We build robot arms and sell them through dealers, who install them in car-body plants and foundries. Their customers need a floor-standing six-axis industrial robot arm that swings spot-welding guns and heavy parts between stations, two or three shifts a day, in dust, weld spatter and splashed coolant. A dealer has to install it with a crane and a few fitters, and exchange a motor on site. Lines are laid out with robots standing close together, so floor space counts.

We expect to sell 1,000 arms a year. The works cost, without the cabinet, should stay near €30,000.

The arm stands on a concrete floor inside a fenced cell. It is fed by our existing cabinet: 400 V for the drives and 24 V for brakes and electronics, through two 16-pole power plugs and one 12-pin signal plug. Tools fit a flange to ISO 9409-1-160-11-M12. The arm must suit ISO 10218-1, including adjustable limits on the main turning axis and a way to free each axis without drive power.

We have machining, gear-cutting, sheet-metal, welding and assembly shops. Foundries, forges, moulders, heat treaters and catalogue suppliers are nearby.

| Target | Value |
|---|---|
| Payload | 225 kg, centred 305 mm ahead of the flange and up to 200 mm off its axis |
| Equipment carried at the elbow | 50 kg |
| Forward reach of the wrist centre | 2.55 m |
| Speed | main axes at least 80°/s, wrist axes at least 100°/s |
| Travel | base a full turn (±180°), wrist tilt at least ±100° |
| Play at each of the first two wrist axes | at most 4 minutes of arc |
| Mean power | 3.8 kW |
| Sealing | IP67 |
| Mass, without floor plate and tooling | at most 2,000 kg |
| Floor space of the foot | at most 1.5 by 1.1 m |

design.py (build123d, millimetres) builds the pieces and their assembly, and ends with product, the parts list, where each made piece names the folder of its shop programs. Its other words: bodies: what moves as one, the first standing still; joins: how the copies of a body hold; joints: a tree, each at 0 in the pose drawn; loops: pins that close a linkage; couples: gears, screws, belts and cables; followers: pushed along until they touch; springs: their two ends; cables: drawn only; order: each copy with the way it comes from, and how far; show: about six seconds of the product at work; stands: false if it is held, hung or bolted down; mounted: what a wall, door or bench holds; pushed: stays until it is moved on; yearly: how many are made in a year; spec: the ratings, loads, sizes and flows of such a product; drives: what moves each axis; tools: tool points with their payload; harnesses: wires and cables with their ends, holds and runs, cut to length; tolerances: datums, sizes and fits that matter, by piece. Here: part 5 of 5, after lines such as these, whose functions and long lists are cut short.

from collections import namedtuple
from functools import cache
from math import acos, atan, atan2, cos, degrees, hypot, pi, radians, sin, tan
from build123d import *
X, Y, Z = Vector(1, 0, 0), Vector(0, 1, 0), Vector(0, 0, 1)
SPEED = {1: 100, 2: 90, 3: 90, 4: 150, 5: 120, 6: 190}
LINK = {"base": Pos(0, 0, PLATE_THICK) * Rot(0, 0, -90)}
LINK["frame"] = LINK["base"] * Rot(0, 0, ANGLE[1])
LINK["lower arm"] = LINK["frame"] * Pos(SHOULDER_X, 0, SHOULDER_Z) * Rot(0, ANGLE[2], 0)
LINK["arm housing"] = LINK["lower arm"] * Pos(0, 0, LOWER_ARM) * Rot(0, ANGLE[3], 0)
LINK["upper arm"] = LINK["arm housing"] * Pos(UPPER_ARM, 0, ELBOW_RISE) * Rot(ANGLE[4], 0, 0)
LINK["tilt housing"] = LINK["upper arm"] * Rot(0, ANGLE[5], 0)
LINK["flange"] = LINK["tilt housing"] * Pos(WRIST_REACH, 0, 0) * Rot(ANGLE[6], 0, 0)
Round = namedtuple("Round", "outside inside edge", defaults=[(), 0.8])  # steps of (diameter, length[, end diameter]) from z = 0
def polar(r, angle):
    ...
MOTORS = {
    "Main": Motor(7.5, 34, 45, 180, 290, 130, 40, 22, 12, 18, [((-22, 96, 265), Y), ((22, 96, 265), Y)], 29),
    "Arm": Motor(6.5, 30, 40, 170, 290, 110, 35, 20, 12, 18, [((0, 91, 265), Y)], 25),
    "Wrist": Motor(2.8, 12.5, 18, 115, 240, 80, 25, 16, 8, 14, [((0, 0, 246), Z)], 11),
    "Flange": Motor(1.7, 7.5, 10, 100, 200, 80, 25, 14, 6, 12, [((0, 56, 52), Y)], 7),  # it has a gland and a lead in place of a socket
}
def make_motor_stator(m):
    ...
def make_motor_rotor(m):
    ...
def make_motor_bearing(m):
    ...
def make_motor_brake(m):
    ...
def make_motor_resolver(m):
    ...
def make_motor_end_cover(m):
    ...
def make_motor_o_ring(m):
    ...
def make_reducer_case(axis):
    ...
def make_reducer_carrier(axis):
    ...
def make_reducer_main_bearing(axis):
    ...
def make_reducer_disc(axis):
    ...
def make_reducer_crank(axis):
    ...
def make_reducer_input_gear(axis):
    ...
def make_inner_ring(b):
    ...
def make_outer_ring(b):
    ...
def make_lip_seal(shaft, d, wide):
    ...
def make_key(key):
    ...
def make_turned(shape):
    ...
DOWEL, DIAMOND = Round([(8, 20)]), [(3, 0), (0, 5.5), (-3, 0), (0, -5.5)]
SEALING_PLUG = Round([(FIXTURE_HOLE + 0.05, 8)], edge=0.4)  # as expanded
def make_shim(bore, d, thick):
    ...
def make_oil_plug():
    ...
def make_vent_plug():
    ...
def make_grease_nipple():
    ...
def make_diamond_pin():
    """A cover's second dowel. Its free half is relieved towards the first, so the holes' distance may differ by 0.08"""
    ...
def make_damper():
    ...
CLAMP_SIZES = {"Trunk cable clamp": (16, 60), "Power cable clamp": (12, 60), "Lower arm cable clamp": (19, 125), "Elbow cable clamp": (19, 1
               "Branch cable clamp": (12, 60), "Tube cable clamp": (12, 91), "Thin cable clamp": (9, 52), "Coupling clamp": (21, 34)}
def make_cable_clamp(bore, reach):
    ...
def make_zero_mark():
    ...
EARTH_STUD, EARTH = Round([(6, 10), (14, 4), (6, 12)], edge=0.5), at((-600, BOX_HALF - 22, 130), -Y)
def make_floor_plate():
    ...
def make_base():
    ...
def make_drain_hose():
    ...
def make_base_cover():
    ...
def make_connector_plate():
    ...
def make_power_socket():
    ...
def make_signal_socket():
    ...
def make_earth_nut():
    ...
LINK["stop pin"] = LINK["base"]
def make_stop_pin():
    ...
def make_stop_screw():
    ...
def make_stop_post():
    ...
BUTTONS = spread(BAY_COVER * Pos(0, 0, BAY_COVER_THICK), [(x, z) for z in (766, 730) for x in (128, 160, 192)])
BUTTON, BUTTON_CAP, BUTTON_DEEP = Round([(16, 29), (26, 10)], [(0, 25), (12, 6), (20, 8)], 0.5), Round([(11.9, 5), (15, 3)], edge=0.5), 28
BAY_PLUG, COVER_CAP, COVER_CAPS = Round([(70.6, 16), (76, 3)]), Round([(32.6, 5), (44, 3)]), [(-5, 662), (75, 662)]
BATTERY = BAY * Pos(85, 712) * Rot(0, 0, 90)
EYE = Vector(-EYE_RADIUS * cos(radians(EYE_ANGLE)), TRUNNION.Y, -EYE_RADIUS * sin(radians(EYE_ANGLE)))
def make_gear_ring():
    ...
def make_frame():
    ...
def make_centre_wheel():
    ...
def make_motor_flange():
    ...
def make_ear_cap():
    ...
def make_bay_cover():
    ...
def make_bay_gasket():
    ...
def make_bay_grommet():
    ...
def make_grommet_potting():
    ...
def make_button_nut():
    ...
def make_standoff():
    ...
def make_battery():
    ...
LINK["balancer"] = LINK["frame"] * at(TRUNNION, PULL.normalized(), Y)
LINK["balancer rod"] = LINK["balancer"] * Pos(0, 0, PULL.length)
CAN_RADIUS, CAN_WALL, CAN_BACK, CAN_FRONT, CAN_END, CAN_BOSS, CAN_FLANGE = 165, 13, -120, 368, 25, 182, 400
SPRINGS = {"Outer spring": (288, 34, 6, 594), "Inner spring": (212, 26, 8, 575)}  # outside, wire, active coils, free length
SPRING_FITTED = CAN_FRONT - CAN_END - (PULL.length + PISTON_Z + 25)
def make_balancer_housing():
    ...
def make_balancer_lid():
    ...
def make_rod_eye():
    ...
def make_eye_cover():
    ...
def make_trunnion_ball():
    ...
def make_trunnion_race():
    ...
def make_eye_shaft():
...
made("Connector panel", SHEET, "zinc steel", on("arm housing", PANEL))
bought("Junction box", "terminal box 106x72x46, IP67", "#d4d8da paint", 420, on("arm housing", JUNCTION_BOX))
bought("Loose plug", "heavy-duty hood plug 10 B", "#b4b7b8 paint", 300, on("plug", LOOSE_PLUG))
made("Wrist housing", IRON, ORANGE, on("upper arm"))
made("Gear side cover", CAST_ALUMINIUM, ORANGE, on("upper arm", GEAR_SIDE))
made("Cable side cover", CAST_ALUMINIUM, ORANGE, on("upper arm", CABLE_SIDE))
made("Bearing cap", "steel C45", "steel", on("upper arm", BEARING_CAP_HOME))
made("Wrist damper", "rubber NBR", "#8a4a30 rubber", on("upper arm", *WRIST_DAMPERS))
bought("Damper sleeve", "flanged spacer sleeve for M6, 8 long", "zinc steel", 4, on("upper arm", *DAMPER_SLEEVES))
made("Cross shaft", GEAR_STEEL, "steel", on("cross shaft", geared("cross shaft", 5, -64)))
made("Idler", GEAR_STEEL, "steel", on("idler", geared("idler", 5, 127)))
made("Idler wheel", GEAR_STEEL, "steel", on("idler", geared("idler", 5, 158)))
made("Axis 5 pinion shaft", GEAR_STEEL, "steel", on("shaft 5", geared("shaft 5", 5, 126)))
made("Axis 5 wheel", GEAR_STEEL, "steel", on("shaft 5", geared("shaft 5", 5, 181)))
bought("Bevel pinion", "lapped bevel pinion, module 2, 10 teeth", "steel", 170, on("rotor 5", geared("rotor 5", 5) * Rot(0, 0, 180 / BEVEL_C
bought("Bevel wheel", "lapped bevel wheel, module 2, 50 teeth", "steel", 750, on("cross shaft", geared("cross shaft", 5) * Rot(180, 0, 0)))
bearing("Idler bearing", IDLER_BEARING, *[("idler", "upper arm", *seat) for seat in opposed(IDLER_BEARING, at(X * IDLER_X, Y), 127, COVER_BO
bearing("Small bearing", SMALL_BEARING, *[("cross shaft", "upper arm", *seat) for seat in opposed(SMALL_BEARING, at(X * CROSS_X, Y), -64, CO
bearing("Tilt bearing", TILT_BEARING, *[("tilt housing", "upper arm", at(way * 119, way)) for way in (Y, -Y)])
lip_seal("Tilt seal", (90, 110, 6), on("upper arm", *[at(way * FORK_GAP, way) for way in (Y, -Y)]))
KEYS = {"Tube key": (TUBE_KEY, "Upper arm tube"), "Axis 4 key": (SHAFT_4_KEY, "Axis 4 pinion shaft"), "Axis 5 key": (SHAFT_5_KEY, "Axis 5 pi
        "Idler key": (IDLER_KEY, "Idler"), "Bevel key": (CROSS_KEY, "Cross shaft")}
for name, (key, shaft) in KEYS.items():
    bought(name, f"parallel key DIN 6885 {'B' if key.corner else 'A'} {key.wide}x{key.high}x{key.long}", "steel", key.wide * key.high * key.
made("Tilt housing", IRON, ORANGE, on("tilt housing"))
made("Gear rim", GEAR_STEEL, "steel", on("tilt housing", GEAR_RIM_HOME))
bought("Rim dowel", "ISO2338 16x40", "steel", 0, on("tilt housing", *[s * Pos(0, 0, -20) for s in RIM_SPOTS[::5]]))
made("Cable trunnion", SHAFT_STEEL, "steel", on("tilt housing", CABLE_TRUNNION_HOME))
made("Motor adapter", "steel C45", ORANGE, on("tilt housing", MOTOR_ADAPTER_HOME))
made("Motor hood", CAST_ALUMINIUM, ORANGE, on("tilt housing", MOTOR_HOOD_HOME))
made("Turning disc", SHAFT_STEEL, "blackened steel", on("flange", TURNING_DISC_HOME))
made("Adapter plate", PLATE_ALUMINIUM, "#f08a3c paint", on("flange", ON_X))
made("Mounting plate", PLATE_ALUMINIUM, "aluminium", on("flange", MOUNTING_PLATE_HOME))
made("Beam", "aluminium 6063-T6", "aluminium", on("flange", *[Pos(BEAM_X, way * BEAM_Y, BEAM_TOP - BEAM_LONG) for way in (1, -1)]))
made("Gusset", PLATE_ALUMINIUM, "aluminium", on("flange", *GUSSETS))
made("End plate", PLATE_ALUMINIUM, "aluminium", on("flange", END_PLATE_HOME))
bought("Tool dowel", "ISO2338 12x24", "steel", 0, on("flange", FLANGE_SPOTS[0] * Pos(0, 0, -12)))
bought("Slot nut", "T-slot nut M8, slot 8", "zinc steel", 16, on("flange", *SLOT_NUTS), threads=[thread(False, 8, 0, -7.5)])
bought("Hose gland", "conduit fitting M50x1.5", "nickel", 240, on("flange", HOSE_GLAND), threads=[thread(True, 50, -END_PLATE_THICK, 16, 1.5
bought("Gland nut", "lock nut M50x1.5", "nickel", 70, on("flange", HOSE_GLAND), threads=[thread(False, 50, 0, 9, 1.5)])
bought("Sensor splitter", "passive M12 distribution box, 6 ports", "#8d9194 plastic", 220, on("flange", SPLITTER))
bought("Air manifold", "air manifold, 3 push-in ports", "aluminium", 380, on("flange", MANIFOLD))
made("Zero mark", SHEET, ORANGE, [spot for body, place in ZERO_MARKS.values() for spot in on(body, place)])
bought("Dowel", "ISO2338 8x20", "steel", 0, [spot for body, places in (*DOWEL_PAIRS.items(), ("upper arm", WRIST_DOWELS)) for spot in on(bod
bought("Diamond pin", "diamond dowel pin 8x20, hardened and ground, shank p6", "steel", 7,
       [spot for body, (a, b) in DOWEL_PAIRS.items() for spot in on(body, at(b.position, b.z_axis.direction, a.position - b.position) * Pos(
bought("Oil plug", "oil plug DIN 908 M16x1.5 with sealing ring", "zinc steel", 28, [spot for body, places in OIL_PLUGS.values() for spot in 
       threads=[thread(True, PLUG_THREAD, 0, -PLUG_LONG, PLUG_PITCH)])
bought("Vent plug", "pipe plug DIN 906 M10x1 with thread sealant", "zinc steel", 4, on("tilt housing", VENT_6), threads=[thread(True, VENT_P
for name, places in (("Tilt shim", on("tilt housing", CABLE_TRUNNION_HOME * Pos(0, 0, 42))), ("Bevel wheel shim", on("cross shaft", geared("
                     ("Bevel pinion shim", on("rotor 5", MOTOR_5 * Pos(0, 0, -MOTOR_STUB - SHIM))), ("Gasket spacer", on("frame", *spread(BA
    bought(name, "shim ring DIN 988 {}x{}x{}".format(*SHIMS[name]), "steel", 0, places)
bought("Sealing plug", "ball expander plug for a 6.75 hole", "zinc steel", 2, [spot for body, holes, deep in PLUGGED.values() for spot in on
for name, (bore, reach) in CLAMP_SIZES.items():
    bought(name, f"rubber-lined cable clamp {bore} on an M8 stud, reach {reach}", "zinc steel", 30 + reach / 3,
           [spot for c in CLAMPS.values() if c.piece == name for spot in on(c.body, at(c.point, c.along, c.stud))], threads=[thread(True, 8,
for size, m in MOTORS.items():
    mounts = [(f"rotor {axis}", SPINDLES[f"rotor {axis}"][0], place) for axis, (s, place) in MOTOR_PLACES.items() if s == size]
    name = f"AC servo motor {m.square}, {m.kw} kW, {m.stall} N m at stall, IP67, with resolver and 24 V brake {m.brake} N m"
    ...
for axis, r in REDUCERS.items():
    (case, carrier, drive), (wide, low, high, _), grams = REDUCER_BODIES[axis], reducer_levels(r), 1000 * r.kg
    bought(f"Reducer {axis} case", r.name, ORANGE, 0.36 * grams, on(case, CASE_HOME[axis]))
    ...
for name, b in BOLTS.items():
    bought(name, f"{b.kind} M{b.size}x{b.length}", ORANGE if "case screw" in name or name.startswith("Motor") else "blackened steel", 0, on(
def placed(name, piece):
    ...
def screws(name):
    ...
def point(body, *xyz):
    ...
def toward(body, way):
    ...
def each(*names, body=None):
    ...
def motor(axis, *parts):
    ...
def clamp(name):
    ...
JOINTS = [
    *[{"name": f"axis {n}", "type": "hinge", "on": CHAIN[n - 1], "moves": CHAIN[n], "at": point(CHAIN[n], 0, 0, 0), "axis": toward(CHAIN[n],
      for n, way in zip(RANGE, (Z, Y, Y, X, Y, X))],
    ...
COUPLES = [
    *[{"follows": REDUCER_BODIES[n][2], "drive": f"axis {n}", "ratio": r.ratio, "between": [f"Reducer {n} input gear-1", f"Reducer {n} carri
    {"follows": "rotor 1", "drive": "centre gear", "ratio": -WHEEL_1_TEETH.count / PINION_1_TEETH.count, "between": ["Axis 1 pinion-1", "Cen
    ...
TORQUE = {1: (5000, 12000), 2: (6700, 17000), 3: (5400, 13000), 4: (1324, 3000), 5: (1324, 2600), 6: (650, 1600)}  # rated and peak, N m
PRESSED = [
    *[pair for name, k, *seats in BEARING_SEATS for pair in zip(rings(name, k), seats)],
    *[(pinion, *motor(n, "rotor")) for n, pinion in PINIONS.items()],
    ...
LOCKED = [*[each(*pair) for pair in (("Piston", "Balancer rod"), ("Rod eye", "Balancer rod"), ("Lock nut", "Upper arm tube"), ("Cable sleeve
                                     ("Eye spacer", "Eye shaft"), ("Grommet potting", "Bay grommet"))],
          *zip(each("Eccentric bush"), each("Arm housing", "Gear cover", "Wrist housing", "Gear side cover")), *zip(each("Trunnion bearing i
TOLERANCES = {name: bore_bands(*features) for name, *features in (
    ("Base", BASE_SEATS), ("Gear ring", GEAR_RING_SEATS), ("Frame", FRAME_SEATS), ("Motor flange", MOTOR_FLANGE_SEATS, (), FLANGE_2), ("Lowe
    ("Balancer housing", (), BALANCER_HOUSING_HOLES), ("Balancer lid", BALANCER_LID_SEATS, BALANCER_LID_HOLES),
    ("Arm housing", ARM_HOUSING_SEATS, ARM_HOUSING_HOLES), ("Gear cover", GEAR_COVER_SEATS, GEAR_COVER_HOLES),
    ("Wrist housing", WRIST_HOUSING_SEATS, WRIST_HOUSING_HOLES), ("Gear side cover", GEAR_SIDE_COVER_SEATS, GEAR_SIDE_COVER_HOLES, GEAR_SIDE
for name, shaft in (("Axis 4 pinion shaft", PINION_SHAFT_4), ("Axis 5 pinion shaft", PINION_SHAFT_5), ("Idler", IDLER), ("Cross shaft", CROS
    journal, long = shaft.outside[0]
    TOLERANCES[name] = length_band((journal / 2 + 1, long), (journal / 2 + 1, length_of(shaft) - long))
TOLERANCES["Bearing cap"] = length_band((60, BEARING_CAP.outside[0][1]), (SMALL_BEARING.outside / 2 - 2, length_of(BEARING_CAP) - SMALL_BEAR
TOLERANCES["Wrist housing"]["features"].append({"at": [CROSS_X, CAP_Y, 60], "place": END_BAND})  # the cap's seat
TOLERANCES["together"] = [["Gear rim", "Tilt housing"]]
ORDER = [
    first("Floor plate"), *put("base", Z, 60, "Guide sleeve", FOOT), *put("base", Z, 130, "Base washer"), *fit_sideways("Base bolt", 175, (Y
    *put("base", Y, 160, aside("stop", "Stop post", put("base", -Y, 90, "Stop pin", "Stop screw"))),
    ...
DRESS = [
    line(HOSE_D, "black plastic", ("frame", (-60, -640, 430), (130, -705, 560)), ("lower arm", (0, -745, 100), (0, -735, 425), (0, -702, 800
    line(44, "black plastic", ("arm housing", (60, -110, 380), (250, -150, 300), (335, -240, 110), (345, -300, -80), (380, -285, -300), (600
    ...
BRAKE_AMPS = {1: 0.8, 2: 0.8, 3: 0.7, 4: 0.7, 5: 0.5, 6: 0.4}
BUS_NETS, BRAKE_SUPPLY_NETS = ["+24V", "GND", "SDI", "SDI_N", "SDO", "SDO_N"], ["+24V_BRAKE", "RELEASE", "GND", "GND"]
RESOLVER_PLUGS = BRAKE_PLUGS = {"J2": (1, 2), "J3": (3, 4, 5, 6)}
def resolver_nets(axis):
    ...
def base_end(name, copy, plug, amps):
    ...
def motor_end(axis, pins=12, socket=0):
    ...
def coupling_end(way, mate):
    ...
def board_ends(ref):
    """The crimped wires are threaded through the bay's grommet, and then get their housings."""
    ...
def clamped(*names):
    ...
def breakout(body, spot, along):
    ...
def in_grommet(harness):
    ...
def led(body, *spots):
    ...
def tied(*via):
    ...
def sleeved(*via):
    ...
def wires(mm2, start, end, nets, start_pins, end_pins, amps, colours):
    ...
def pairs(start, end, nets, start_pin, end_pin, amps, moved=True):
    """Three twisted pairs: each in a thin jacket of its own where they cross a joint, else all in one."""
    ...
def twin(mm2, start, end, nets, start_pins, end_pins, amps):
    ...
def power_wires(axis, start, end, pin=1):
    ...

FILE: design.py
def brake_lead(axis, start, end, start_pins, pin):
    return twin(0.25, start, end, [f"BRAKE{axis}", "GND"], start_pins, (pin, pin + 1), BRAKE_AMPS[axis])


def motor_lines(ref, pin, moved):
    """The brake leads and resolver pairs of one pair of board plugs; pin is the first that they take at the motor."""
    axes = RESOLVER_PLUGS[ref]
    return [cable for k, n in enumerate(axes) for cable in (brake_lead(n, f"brakes {ref}", MOTOR_ENDS[n], (k + 1, len(axes) + k + 1), pin + 6),
                                                            *pairs(f"resolvers {ref}", MOTOR_ENDS[n], resolver_nets(n), 6 * k + 1, pin, 0.02, moved))]


def motor_feeds(socket, axes):
    return [w for k, n in enumerate(axes) for w in power_wires(n, socket, MOTOR_ENDS[n], 4 * k + 1)]


MOTOR_ENDS = {**{n: f"motor {n}" for n in range(1, 6)}, 6: "coupling"}
EARTH_END = {"on": "Earth stud-1", "by": "ring M6", "at": point("base", (EARTH * Pos(0, 0, 4)).position), "out": toward("base", X), "row": toward("base", -Y)}
HARNESSES = [
    {"name": "A", "after": "Signal socket screw-1",
     "ends": {"socket A": base_end("A", "Power socket-1", "heavy-duty 16", 40), "earth": EARTH_END, **{f"motor {n}": motor_end(n, 6) for n in (1, 2)}},
     "holds": clamped("base branch", "frame branch"),
     "runs": [tied("socket A", 445, *led("base", (-560, 110, 125), (-420, 40, 95)), "base branch"),
              ["socket A", 370, *led("base", (-550, 170, 125), (-505, 290, 130)), "earth"],
              sleeved("base branch", 860, *led("base", (-90, 22, 95), (0, 20, 190)), *led("frame", (0, 20, 430), (30, 50, 510)), "frame branch"),
              sleeved("frame branch", 425, *led("frame", (110, 235, 515), (170, 250, 600), (165, 205, 710)), "motor 1"),
              sleeved("frame branch", 490, *led("frame", (130, 290, 495), (250, 410, 505), (298, 430, 570)), "motor 2")],
     "wires": [["PE", "socket A.12", "earth.1", "4 mm2 green-yellow"], *motor_feeds("socket A", (1, 2))]},

    {"name": "B", "after": "Signal socket screw-1",
     "ends": {"socket B": base_end("B", "Power socket-2", "heavy-duty 16", 40), "signal": base_end("signal", "Signal socket-1", "M23 12", 7.5),
              **board_ends("J1"), **board_ends("J3"), **{f"motor {n}": motor_end(n) for n in (3, 4, 5)}, "coupling": coupling_end(-X, "Wrist")},
     "holds": {**clamped("base trunk", "frame trunk", "shoulder", "arm foot", "arm head", "elbow", "gear cover", "tube"),
               "scoop": breakout("frame", (175, -225, 472), Vector(0.7, -0.7, 0)), "bay": in_grommet("B")},
     "runs": [tied("socket B", 420, *led("base", (-560, -22, 125), (-420, -24, 95)), "base trunk"),
              tied("signal", 450, *led("base", (-560, -130, 125), (-420, -50, 95)), "base trunk"),
              sleeved("base trunk", 860, *led("base", (-90, -22, 95), (0, -20, 190)), *led("frame", (0, -20, 430), (40, -55, 515)), "frame trunk"),
              sleeved("frame trunk", 125, "scoop"),
              sleeved("scoop", 315, *led("frame", (195, -300, 510), (150, -360, 610)), "bay"),
              ["bay", 205, *led("frame", (100, -505, 655), (45, -510, 690)), "resolvers J1"],
              tied("bay", 140, *led("frame", (92, -505, 625)), "brakes J1"),
              tied("bay", 270, *led("frame", (85, -508, 642), (-30, -510, 655)), "resolvers J3"),
              tied("bay", 235, *led("frame", (95, -515, 630), (20, -510, 600)), "brakes J3"),
              sleeved("scoop", 250, *led("frame", (280, -295, 470)), "shoulder"),
              sleeved("shoulder", 690, *led("lower arm", (30, -315, 0)), "arm foot"),
              sleeved("arm foot", 325, "arm head"),
              sleeved("arm head", 920, *led("lower arm", (25, -390, 770), (30, -280, 795), (-60, -160, 830)), *led("arm housing", (-160, -50, -110)), "elbow"),
              sleeved("elbow", 390, *led("arm housing", (-150, 140, -115), (-85, 155, -215), (-15, 125, -205)), "motor 3"),
              sleeved("elbow", 545, *led("arm housing", (-130, 190, -82), (60, 269, -60), (135, 269, 0)), "motor 4"),
              sleeved("elbow", 345, *led("arm housing", (-200, 125, -82), (-300, 110, -25)), "gear cover"),
              sleeved("gear cover", 898, *led("arm housing", (-330, 25, 160), (-260, 0, 200)), "tube"),
              tied("tube", 165, "motor 5"),
              tied("tube", 100, "coupling")],
     "wires": [*motor_feeds("socket B", (3, 4, 5, 6)),
               *wires(0.75, "signal", "brakes J1", BRAKE_SUPPLY_NETS, range(7, 11), range(1, 5), 4, ("red", "orange", "blue", "blue"))],
     "cables": [*motor_lines("J3", 5, True), *pairs("signal", "resolvers J1", BUS_NETS, 1, 1, 0.3)]},
    {"name": "Wrist", "after": clamp("trunnion"),  # motor 6's lead rolls round axis 5 in a loop
     "ends": {"coupling": coupling_end(X, "B"), "motor 6": motor_end(6)},
     "holds": clamped("cheek", "trunnion"),
     "runs": [sleeved("coupling", 580, *led("upper arm", (-640, -70, -15), (-460, -73, 0), (-390, -100, 0), (-345, -105, 0), (-280, -165, -25)), "cheek"),
              sleeved("cheek", 515, *led("upper arm", (-90, -182, -82), *[(x, -186, z) for x, z in (polar(r, a) for r, a in ((88, -80), (86, -30), (84, 20), (76, 65)))]), "trunnion"),
              sleeved("trunnion", 160, *led("tilt housing", (8, -165, -14), (0, -120, 0)), "motor 6")],
     "wires": power_wires(6, "coupling", "motor 6"),
     "cables": [brake_lead(6, "coupling", "motor 6", (11, 12), 11), *pairs("coupling", "motor 6", resolver_nets(6), 5, 5, 0.02)]},
    {"name": "C", "after": "Board screw-1",
     "ends": {**board_ends("J2"), **{f"motor {n}": motor_end(n, socket=1) for n in (1, 2)}},
     "holds": {**clamped("right signal", "left signal"), "bay": in_grommet("C")},
     "runs": [tied("resolvers J2", 185, *led("frame", (35, -498, 650), (95, -495, 622)), "bay"),
              tied("brakes J2", 140, *led("frame", (88, -500, 600)), "bay"),
              sleeved("bay", 370, *led("frame", (130, -365, 590), (150, -290, 515)), "right signal"),
              sleeved("right signal", 270, "left signal"),
              sleeved("left signal", 370, *led("frame", (190, 205, 540), (200, 175, 640), (165, 155, 720)), "motor 1"),
              sleeved("left signal", 445, *led("frame", (200, 270, 500), (310, 400, 520), (342, 430, 580)), "motor 2")],
     "cables": motor_lines("J2", 1, False)},
    {"name": "Buttons", "after": "Gasket spacer-1",
     "ends": {"board": {"board": "Brake release board-1", "ref": "J4"},
              **{f"button {n}": {"on": f"Brake button body-{n}", "by": "lead", "at": point("frame", (b * Pos(0, 0, -BUTTON_DEEP)).position), "out": toward("frame", Y)} for n, b in enumerate(BUTTONS, 1)}},
     "holds": {"leads": breakout("frame", (150, -478, 688), Vector(-0.5, 0, -0.87))},
     "runs": [*[[f"button {n}", long, "leads"] for n, long in enumerate((100, 100, 110, 65, 65, 80), 1)], tied("leads", 170, *led("frame", (110, -485, 662), (55, -495, 640)), "board")],
     "cables": [twin(0.5, f"button {n}", "board", ["+24V_BRAKE", f"BRAKE{n}"], (1, 2), (7 + n, n), amps) for n, amps in BRAKE_AMPS.items()]},
    {"name": "Battery", "after": "Signal socket screw-1",
     "ends": {"pack": {"on": "Battery-1", "by": "lead", "at": point("frame", (BATTERY * Pos(15, 24, 26)).position), "out": toward("frame", -X)}, "board": {"board": "Measurement board-1", "ref": "J4"}},
     "runs": [["pack", 180, *led("frame", (0, -480, 724), (-75, -492, 712)), "board"]],
     "wires": [["VBAT", "pack.1", "board.1", "AWG22 red", 0.05], ["GND", "pack.2", "board.2", "AWG22 black", 0.05]]}]

if __name__ == "__main__":
    assembly = Compound(children=[
        *placed("Floor plate", make_floor_plate()),  # Floor plate
        *placed("Guide sleeve", make_guide_sleeve()),  # Guide sleeve
        *placed("Base", make_base()),  # Base
        *placed("Base cover", make_base_cover()),  # Base cover
        *placed("Connector plate", make_connector_plate()),  # Connector plate
        *placed("Stop post", make_stop_post()),  # Stop post
        *placed("Stop pin", make_stop_pin()),  # Stop pin
        *placed("Stop screw", make_stop_screw()),  # Stop screw
        *placed("Drain hose", make_drain_hose()),  # Drain hose
        *placed("Cable sleeve", make_cable_sleeve()),  # Cable sleeve
        *placed("Earth stud", make_turned(EARTH_STUD)),  # Earth stud
        *placed("Earth nut", make_earth_nut()),  # Earth nut
        *placed("Base washer", make_turned(Round([(44, 4)], [(25, 4)], 0.1))),  # Base washer
        *placed("Power socket", make_power_socket()),  # Power socket
        *placed("Signal socket", make_signal_socket()),  # Signal socket
        *placed("Gear ring", make_gear_ring()),  # Gear ring
        *placed("Frame", make_frame()),  # Frame
        *placed("Centre wheel", make_centre_wheel()),  # Centre wheel
        *placed("Axis 1 pinion", make_axis_1_pinion()),  # Axis 1 pinion
        *placed("Sleeve seal", make_lip_seal(*SEALS["Sleeve seal"])),  # Sleeve seal
        *placed("Motor flange", make_motor_flange()),  # Motor flange
        *placed("Ear cap", make_ear_cap()),  # Ear cap
        *placed("Bay cover", make_bay_cover()),  # Bay cover
        *placed("Bay gasket", make_bay_gasket()),  # Bay gasket
        *placed("Bay grommet", make_bay_grommet()),  # Bay grommet
        *placed("Grommet potting", make_grommet_potting()),  # Grommet potting
        *placed("Brake button body", make_turned(BUTTON)),  # Brake button body
        *placed("Brake button cap", make_turned(BUTTON_CAP)),  # Brake button cap
        *placed("Button seal", make_shim(16, 26, 1)),  # Button seal
        *placed("Button nut", make_button_nut()),  # Button nut
        *placed("Bay plug", make_turned(BAY_PLUG)),  # Bay plug
        *placed("Cover cap", make_turned(COVER_CAP)),  # Cover cap
        *placed("Trunnion pin", make_trunnion_pin()),  # Trunnion pin
        *placed("Measurement board", make_measurement_board()),  # Measurement board
        *placed("Brake release board", make_brake_release_board()),  # Brake release board
        *placed("Standoff", make_standoff()),  # Standoff
        *placed("Battery", make_battery()),  # Battery
        *placed("Support bearing inner ring", make_inner_ring(BEARINGS["Support bearing"])),  # Support bearing inner ring
        *placed("Support bearing outer ring", make_outer_ring(BEARINGS["Support bearing"])),  # Support bearing outer ring
        *placed("Support seal", make_lip_seal(*SEALS["Support seal"])),  # Support seal
        *placed("Balancer housing", make_balancer_housing()),  # Balancer housing
        *placed("Balancer lid", make_balancer_lid()),  # Balancer lid
        *placed("Guide tube", make_guide_tube()),  # Guide tube
        *placed("Guide bush", make_guide_bush()),  # Guide bush
        *placed("Guide ring", make_guide_ring()),  # Guide ring
        *placed("Clamp ring", make_clamp_ring()),  # Clamp ring
        *placed("Rod wiper", make_lip_seal(*SEALS["Rod wiper"])),  # Rod wiper
        *placed("Trunnion bearing inner ring", make_trunnion_ball()),  # Trunnion bearing inner ring
        *placed("Trunnion bearing outer ring", make_trunnion_race()),  # Trunnion bearing outer ring
        *placed("Outer spring", make_outer_spring()),  # Outer spring
        *placed("Inner spring", make_inner_spring()),  # Inner spring
        *placed("Balancer rod", make_balancer_rod()),  # Balancer rod
        *placed("Piston", make_piston()),  # Piston
        *placed("Rod eye", make_rod_eye()),  # Rod eye
        *placed("Eye bearing inner ring", make_inner_ring(BEARINGS["Eye bearing"])),  # Eye bearing inner ring
        *placed("Eye bearing outer ring", make_outer_ring(BEARINGS["Eye bearing"])),  # Eye bearing outer ring
        *placed("Eye cover", make_eye_cover()),  # Eye cover
        *placed("Eye seal", make_lip_seal(*SEALS["Eye seal"])),  # Eye seal
        *placed("Grease nipple", make_grease_nipple()),  # Grease nipple
        *placed("Lower arm", make_lower_arm()),  # Lower arm
        *placed("Eye shaft", make_eye_shaft()),  # Eye shaft
        *placed("Eye spacer", make_eye_spacer()),  # Eye spacer
        *placed("Support shaft", make_support_shaft()),  # Support shaft
        *placed("Damper", make_damper()),  # Damper
        *placed("Hose clamp", make_hose_clamp()),  # Hose clamp
        *placed("Arm housing", make_arm_housing()),  # Arm housing
        *placed("Gear cover", make_gear_cover()),  # Gear cover
        *placed("Upper arm tube", make_upper_arm_tube()),  # Upper arm tube
        *placed("Axis 4 wheel", make_axis_4_wheel()),  # Axis 4 wheel
        *placed("Axis 4 pinion shaft", make_axis_4_pinion_shaft()),  # Axis 4 pinion shaft
        *placed("Axis 4 first wheel", make_axis_4_first_wheel()),  # Axis 4 first wheel
        *placed("Axis 4 pinion", make_axis_4_pinion()),  # Axis 4 pinion
        *placed("Lock nut", make_lock_nut()),  # Lock nut
        *placed("Front tube bearing inner ring", make_inner_ring(BEARINGS["Front tube bearing"])),  # Front tube bearing inner ring
        *placed("Front tube bearing outer ring", make_outer_ring(BEARINGS["Front tube bearing"])),  # Front tube bearing outer ring
        *placed("Rear tube bearing inner ring", make_inner_ring(BEARINGS["Rear tube bearing"])),  # Rear tube bearing inner ring
        *placed("Rear tube bearing outer ring", make_outer_ring(BEARINGS["Rear tube bearing"])),  # Rear tube bearing outer ring
        *placed("Shaft bearing inner ring", make_inner_ring(BEARINGS["Shaft bearing"])),  # Shaft bearing inner ring
        *placed("Shaft bearing outer ring", make_outer_ring(BEARINGS["Shaft bearing"])),  # Shaft bearing outer ring
        *placed("Eccentric bush", make_eccentric_bush()),  # Eccentric bush
        *placed("Front tube seal", make_lip_seal(*SEALS["Front tube seal"])),  # Front tube seal
        *placed("Rear tube seal", make_lip_seal(*SEALS["Rear tube seal"])),  # Rear tube seal
        *placed("Tube plate", make_tube_plate()),  # Tube plate
        *placed("Box bracket", make_box_bracket()),  # Box bracket
        *placed("Connector panel", make_connector_panel()),  # Connector panel
        *placed("Junction box", make_junction_box()),  # Junction box
        *placed("Loose plug", make_loose_plug()),  # Loose plug
        *placed("Wrist housing", make_wrist_housing()),  # Wrist housing
        *placed("Gear side cover", make_gear_side_cover()),  # Gear side cover
        *placed("Cable side cover", make_cable_side_cover()),  # Cable side cover
        *placed("Bearing cap", make_bearing_cap()),  # Bearing cap
        *placed("Wrist damper", make_wrist_damper()),  # Wrist damper
        *placed("Damper sleeve", make_turned(DAMPER_SLEEVE)),  # Damper sleeve
        *placed("Cross shaft", make_cross_shaft()),  # Cross shaft
        *placed("Idler", make_idler()),  # Idler
        *placed("Idler wheel", make_idler_wheel()),  # Idler wheel
        *placed("Axis 5 pinion shaft", make_axis_5_pinion_shaft()),  # Axis 5 pinion shaft
        *placed("Axis 5 wheel", make_axis_5_wheel()),  # Axis 5 wheel
        *placed("Bevel pinion", make_bevel_pinion()),  # Bevel pinion
        *placed("Bevel wheel", make_bevel_wheel()),  # Bevel wheel
        *placed("Idler bearing inner ring", make_inner_ring(BEARINGS["Idler bearing"])),  # Idler bearing inner ring
        *placed("Idler bearing outer ring", make_outer_ring(BEARINGS["Idler bearing"])),  # Idler bearing outer ring
        *placed("Small bearing inner ring", make_inner_ring(BEARINGS["Small bearing"])),  # Small bearing inner ring
        *placed("Small bearing outer ring", make_outer_ring(BEARINGS["Small bearing"])),  # Small bearing outer ring
        *placed("Tilt bearing inner ring", make_inner_ring(BEARINGS["Tilt bearing"])),  # Tilt bearing inner ring
        *placed("Tilt bearing outer ring", make_outer_ring(BEARINGS["Tilt bearing"])),  # Tilt bearing outer ring
        *placed("Tilt seal", make_lip_seal(*SEALS["Tilt seal"])),  # Tilt seal
        *placed("Tube key", make_key(KEYS["Tube key"][0])),  # Tube key
        *placed("Axis 4 key", make_key(KEYS["Axis 4 key"][0])),  # Axis 4 key
        *placed("Axis 5 key", make_key(KEYS["Axis 5 key"][0])),  # Axis 5 key
        *placed("Idler key", make_key(KEYS["Idler key"][0])),  # Idler key
        *placed("Bevel key", make_key(KEYS["Bevel key"][0])),  # Bevel key
        *placed("Tilt housing", make_tilt_housing()),  # Tilt housing
        *placed("Gear rim", make_gear_rim()),  # Gear rim
        *placed("Rim dowel", make_turned(RIM_DOWEL)),  # Rim dowel
        *placed("Cable trunnion", make_cable_trunnion()),  # Cable trunnion
        *placed("Motor adapter", make_motor_adapter()),  # Motor adapter
        *placed("Motor hood", make_motor_hood()),  # Motor hood
        *placed("Turning disc", make_turning_disc()),  # Turning disc
        *placed("Adapter plate", make_adapter_plate()),  # Adapter plate
        *placed("Mounting plate", make_mounting_plate()),  # Mounting plate
        *placed("Beam", make_beam()),  # Beam
        *placed("Gusset", make_gusset()),  # Gusset
        *placed("End plate", make_end_plate()),  # End plate
        *placed("Tool dowel", make_turned(Round([(12, 24)], edge=1.2))),  # Tool dowel
        *placed("Slot nut", make_slot_nut()),  # Slot nut
        *placed("Hose gland", make_hose_gland()),  # Hose gland
        *placed("Gland nut", make_gland_nut()),  # Gland nut
        *placed("Sensor splitter", make_sensor_splitter()),  # Sensor splitter
        *placed("Air manifold", make_air_manifold()),  # Air manifold
        *placed("Zero mark", make_zero_mark()),  # Zero mark
        *placed("Dowel", make_turned(DOWEL)),  # Dowel
        *placed("Diamond pin", make_diamond_pin()),  # Diamond pin
        *placed("Oil plug", make_oil_plug()),  # Oil plug
        *placed("Vent plug", make_vent_plug()),  # Vent plug
        *placed("Tilt shim", make_shim(*SHIMS["Tilt shim"])),  # Tilt shim
        *placed("Bevel wheel shim", make_shim(*SHIMS["Bevel wheel shim"])),  # Bevel wheel shim
        *placed("Bevel pinion shim", make_shim(*SHIMS["Bevel pinion shim"])),  # Bevel pinion shim
        *placed("Gasket spacer", make_shim(*SHIMS["Gasket spacer"])),  # Gasket spacer
        *placed("Sealing plug", make_turned(SEALING_PLUG)),  # Sealing plug
        *placed("Trunk cable clamp", make_cable_clamp(*CLAMP_SIZES["Trunk cable clamp"])),  # Trunk cable clamp
        *placed("Power cable clamp", make_cable_clamp(*CLAMP_SIZES["Power cable clamp"])),  # Power cable clamp
        *placed("Lower arm cable clamp", make_cable_clamp(*CLAMP_SIZES["Lower arm cable clamp"])),  # Lower arm cable clamp
        *placed("Elbow cable clamp", make_cable_clamp(*CLAMP_SIZES["Elbow cable clamp"])),  # Elbow cable clamp
        *placed("Branch cable clamp", make_cable_clamp(*CLAMP_SIZES["Branch cable clamp"])),  # Branch cable clamp
        *placed("Tube cable clamp", make_cable_clamp(*CLAMP_SIZES["Tube cable clamp"])),  # Tube cable clamp
        *placed("Thin cable clamp", make_cable_clamp(*CLAMP_SIZES["Thin cable clamp"])),  # Thin cable clamp
        *placed("Coupling clamp", make_cable_clamp(*CLAMP_SIZES["Coupling clamp"])),  # Coupling clamp
        *placed("Main motor stator", make_motor_stator(MOTORS["Main"])),  # Main motor stator
        *placed("Main motor bearing", make_motor_bearing(MOTORS["Main"])),  # Main motor bearing
        *placed("Main motor brake", make_motor_brake(MOTORS["Main"])),  # Main motor brake
        *placed("Main motor resolver", make_motor_resolver(MOTORS["Main"])),  # Main motor resolver
        *placed("Main motor end cover", make_motor_end_cover(MOTORS["Main"])),  # Main motor end cover
        *placed("Main motor rotor", make_motor_rotor(MOTORS["Main"])),  # Main motor rotor
        *placed("Main motor O-ring", make_motor_o_ring(MOTORS["Main"])),  # Main motor O-ring
        *placed("Arm motor stator", make_motor_stator(MOTORS["Arm"])),  # Arm motor stator
        *placed("Arm motor bearing", make_motor_bearing(MOTORS["Arm"])),  # Arm motor bearing
        *placed("Arm motor brake", make_motor_brake(MOTORS["Arm"])),  # Arm motor brake
        *placed("Arm motor resolver", make_motor_resolver(MOTORS["Arm"])),  # Arm motor resolver
        *placed("Arm motor end cover", make_motor_end_cover(MOTORS["Arm"])),  # Arm motor end cover
        *placed("Arm motor rotor", make_motor_rotor(MOTORS["Arm"])),  # Arm motor rotor
        *placed("Arm motor O-ring", make_motor_o_ring(MOTORS["Arm"])),  # Arm motor O-ring
        *placed("Wrist motor stator", make_motor_stator(MOTORS["Wrist"])),  # Wrist motor stator
        *placed("Wrist motor bearing", make_motor_bearing(MOTORS["Wrist"])),  # Wrist motor bearing
        *placed("Wrist motor brake", make_motor_brake(MOTORS["Wrist"])),  # Wrist motor brake
        *placed("Wrist motor resolver", make_motor_resolver(MOTORS["Wrist"])),  # Wrist motor resolver
        *placed("Wrist motor end cover", make_motor_end_cover(MOTORS["Wrist"])),  # Wrist motor end cover
        *placed("Wrist motor rotor", make_motor_rotor(MOTORS["Wrist"])),  # Wrist motor rotor
        *placed("Wrist motor O-ring", make_motor_o_ring(MOTORS["Wrist"])),  # Wrist motor O-ring
        *placed("Flange motor stator", make_motor_stator(MOTORS["Flange"])),  # Flange motor stator
        *placed("Flange motor bearing", make_motor_bearing(MOTORS["Flange"])),  # Flange motor bearing
        *placed("Flange motor brake", make_motor_brake(MOTORS["Flange"])),  # Flange motor brake
        *placed("Flange motor resolver", make_motor_resolver(MOTORS["Flange"])),  # Flange motor resolver
        *placed("Flange motor end cover", make_motor_end_cover(MOTORS["Flange"])),  # Flange motor end cover
        *placed("Flange motor rotor", make_motor_rotor(MOTORS["Flange"])),  # Flange motor rotor
        *placed("Flange motor O-ring", make_motor_o_ring(MOTORS["Flange"])),  # Flange motor O-ring
        *placed("Reducer 1 case", make_reducer_case(1)),  # Reducer 1 case
        *placed("Reducer 1 main bearing", make_reducer_main_bearing(1)),  # Reducer 1 main bearing
        *placed("Reducer 1 carrier", make_reducer_carrier(1)),  # Reducer 1 carrier
        *placed("Reducer 1 disc", make_reducer_disc(1)),  # Reducer 1 disc
        *placed("Reducer 1 crank", make_reducer_crank(1)),  # Reducer 1 crank
        *placed("Reducer 1 input gear", make_reducer_input_gear(1)),  # Reducer 1 input gear
        *placed("Reducer 2 case", make_reducer_case(2)),  # Reducer 2 case
        *placed("Reducer 2 main bearing", make_reducer_main_bearing(2)),  # Reducer 2 main bearing
        *placed("Reducer 2 carrier", make_reducer_carrier(2)),  # Reducer 2 carrier
        *placed("Reducer 2 disc", make_reducer_disc(2)),  # Reducer 2 disc
        *placed("Reducer 2 crank", make_reducer_crank(2)),  # Reducer 2 crank
        *placed("Reducer 2 input gear", make_reducer_input_gear(2)),  # Reducer 2 input gear
        *placed("Reducer 3 case", make_reducer_case(3)),  # Reducer 3 case
        *placed("Reducer 3 main bearing", make_reducer_main_bearing(3)),  # Reducer 3 main bearing
        *placed("Reducer 3 carrier", make_reducer_carrier(3)),  # Reducer 3 carrier
        *placed("Reducer 3 disc", make_reducer_disc(3)),  # Reducer 3 disc
        *placed("Reducer 3 crank", make_reducer_crank(3)),  # Reducer 3 crank
        *placed("Reducer 3 input gear", make_reducer_input_gear(3)),  # Reducer 3 input gear
        *placed("Reducer 6 case", make_reducer_case(6)),  # Reducer 6 case
        *placed("Reducer 6 main bearing", make_reducer_main_bearing(6)),  # Reducer 6 main bearing
        *placed("Reducer 6 carrier", make_reducer_carrier(6)),  # Reducer 6 carrier
        *placed("Reducer 6 disc", make_reducer_disc(6)),  # Reducer 6 disc
        *placed("Reducer 6 crank", make_reducer_crank(6)),  # Reducer 6 crank
        *placed("Reducer 6 input gear", make_reducer_input_gear(6)),  # Reducer 6 input gear
        *screws("Frame mark screw"),  # Frame mark screw
        *screws("Elbow mark screw"),  # Elbow mark screw
        *screws("Wrist mark screw"),  # Wrist mark screw
        *screws("Base bolt"),  # Base bolt
        *screws("Reducer 1 output screw"),  # Reducer 1 output screw
        *screws("Base cover screw"),  # Base cover screw
        *screws("Connector plate screw"),  # Connector plate screw
        *screws("Power socket screw"),  # Power socket screw
        *screws("Signal socket screw"),  # Signal socket screw
        *screws("Stop post screw"),  # Stop post screw
        *screws("Reducer 1 case screw"),  # Reducer 1 case screw
        *screws("Centre wheel screw"),  # Centre wheel screw
        *screws("Motor 1 screw"),  # Motor 1 screw
        *screws("Reducer 2 case screw"),  # Reducer 2 case screw
        *screws("Motor 2 screw"),  # Motor 2 screw
        *screws("Ear cap screw"),  # Ear cap screw
        *screws("Trunnion screw"),  # Trunnion screw
        *screws("Bay cover screw"),  # Bay cover screw
        *screws("Board screw"),  # Board screw
        *screws("Battery screw"),  # Battery screw
        *screws("Balancer lid screw"),  # Balancer lid screw
        *screws("Clamp ring screw"),  # Clamp ring screw
        *screws("Eye cover screw"),  # Eye cover screw
        *screws("Reducer 2 output screw"),  # Reducer 2 output screw
        *screws("Reducer 3 output screw"),  # Reducer 3 output screw
        *screws("Hose clamp screw"),  # Hose clamp screw
        *screws("Reducer 3 case screw"),  # Reducer 3 case screw
        *screws("Motor 3 screw"),  # Motor 3 screw
        *screws("Motor 4 screw"),  # Motor 4 screw
        *screws("Gear cover screw"),  # Gear cover screw
        *screws("Wrist screw"),  # Wrist screw
        *screws("Tube plate screw"),  # Tube plate screw
        *screws("Box bracket screw"),  # Box bracket screw
        *screws("Panel screw"),  # Panel screw
        *screws("Gear side screw"),  # Gear side screw
        *screws("Cable side screw"),  # Cable side screw
        *screws("Motor 5 screw"),  # Motor 5 screw
        *screws("Bearing cap screw"),  # Bearing cap screw
        *screws("Wrist damper screw"),  # Wrist damper screw
        *screws("Gear rim screw"),  # Gear rim screw
        *screws("Cable trunnion screw"),  # Cable trunnion screw
        *screws("Reducer 6 case screw"),  # Reducer 6 case screw
        *screws("Motor 6 screw"),  # Motor 6 screw
        *screws("Motor hood screw"),  # Motor hood screw
        *screws("Reducer 6 output screw"),  # Reducer 6 output screw
        *screws("Tool screw"),  # Tool screw
        *screws("Mounting plate screw"),  # Mounting plate screw
        *screws("Beam screw"),  # Beam screw
        *screws("Left gusset screw"),  # Left gusset screw
        *screws("Right gusset screw"),  # Right gusset screw
        *screws("End plate screw"),  # End plate screw
        *screws("Splitter screw"),  # Splitter screw
        *screws("Manifold screw"),  # Manifold screw
        *screws("Junction box screw"),  # Junction box screw
        *screws("Panel socket screw"),  # Panel socket screw
        *screws("Round socket screw"),  # Round socket screw
    ])

product = {
    "name": "Six-axis industrial robot arm",
    "yearly": 1000,
    "pieces": PIECES,
    "bodies": {body: each(*PIECES, body=body) for body in LINK},
    "joins": [[*pair, "press"] for pair in PRESSED] + [[*pair, "glue"] for pair in LOCKED],
    "joints": JOINTS,  # the bare robot's ranges; this tool's plates meet the wrist in the last 8 degrees of axis 5
    "loops": [{"between": ["balancer rod", "lower arm"], "at": point("lower arm", EYE), "axis": toward("frame", Y)}],
    "couples": COUPLES,
    "followers": [{"joint": "stop pin", "between": ["Stop pin-1", "Gear ring-1"], "pushed": True}],
    "springs": [{"copy": f"{name}-1", "from": ["balancer rod", point("balancer", 0, 0, CAN_FRONT - CAN_END - SPRING_FITTED)], "to": ["balancer", point("balancer", 0, 0, CAN_FRONT - CAN_END)]} for name in SPRINGS],
    "drives": [{"joint": f"axis {n}", "by": motor(n, "stator", "rotor"), "rated": rated, "peak": peak, "speed": SPEED[n], "brake": True} for n, (rated, peak) in TORQUE.items()],
    "tools": [{"on": "Turning disc-1", "at": point("flange", 0, 0, 0), "payload_kg": 225}],  # the tool frame is part of the payload, whose centre may lie 305 further out
    "harnesses": HARNESSES,
    "cables": DRESS,
    "order": ORDER,
    "stands": False,
    "mounted": ["Floor plate-1"],  # anchored to the floor inside a fenced cell, which guards the joints
    "show": [
        {"move": {f"axis {n + 1}": angle for n, angle in enumerate(pose)}, "seconds": seconds} for pose, seconds in (
            ((-60, 30, -5, 0, -10, 0), 1.3), ((-60, -25, -10, 0, 50, 0), 1.1), ((70, -15, -25, 90, -75, -90), 1.8), ((70, 48, -30, 0, -3, 90), 1.3), ((0, 0, 0, 0, 0, 0), 1.3))],
    "tolerances": TOLERANCES,
    # Sealed are the oil rooms, the motors, the plugs, the balancer and the boards' bay; the cable ways in the links are open
    "spec": {"grams": 1000 * (1750 + 335 + 40), "watts": 3800, "ip": 67},  # the arm, the floor plate, and the tool frame with the dress pack
}
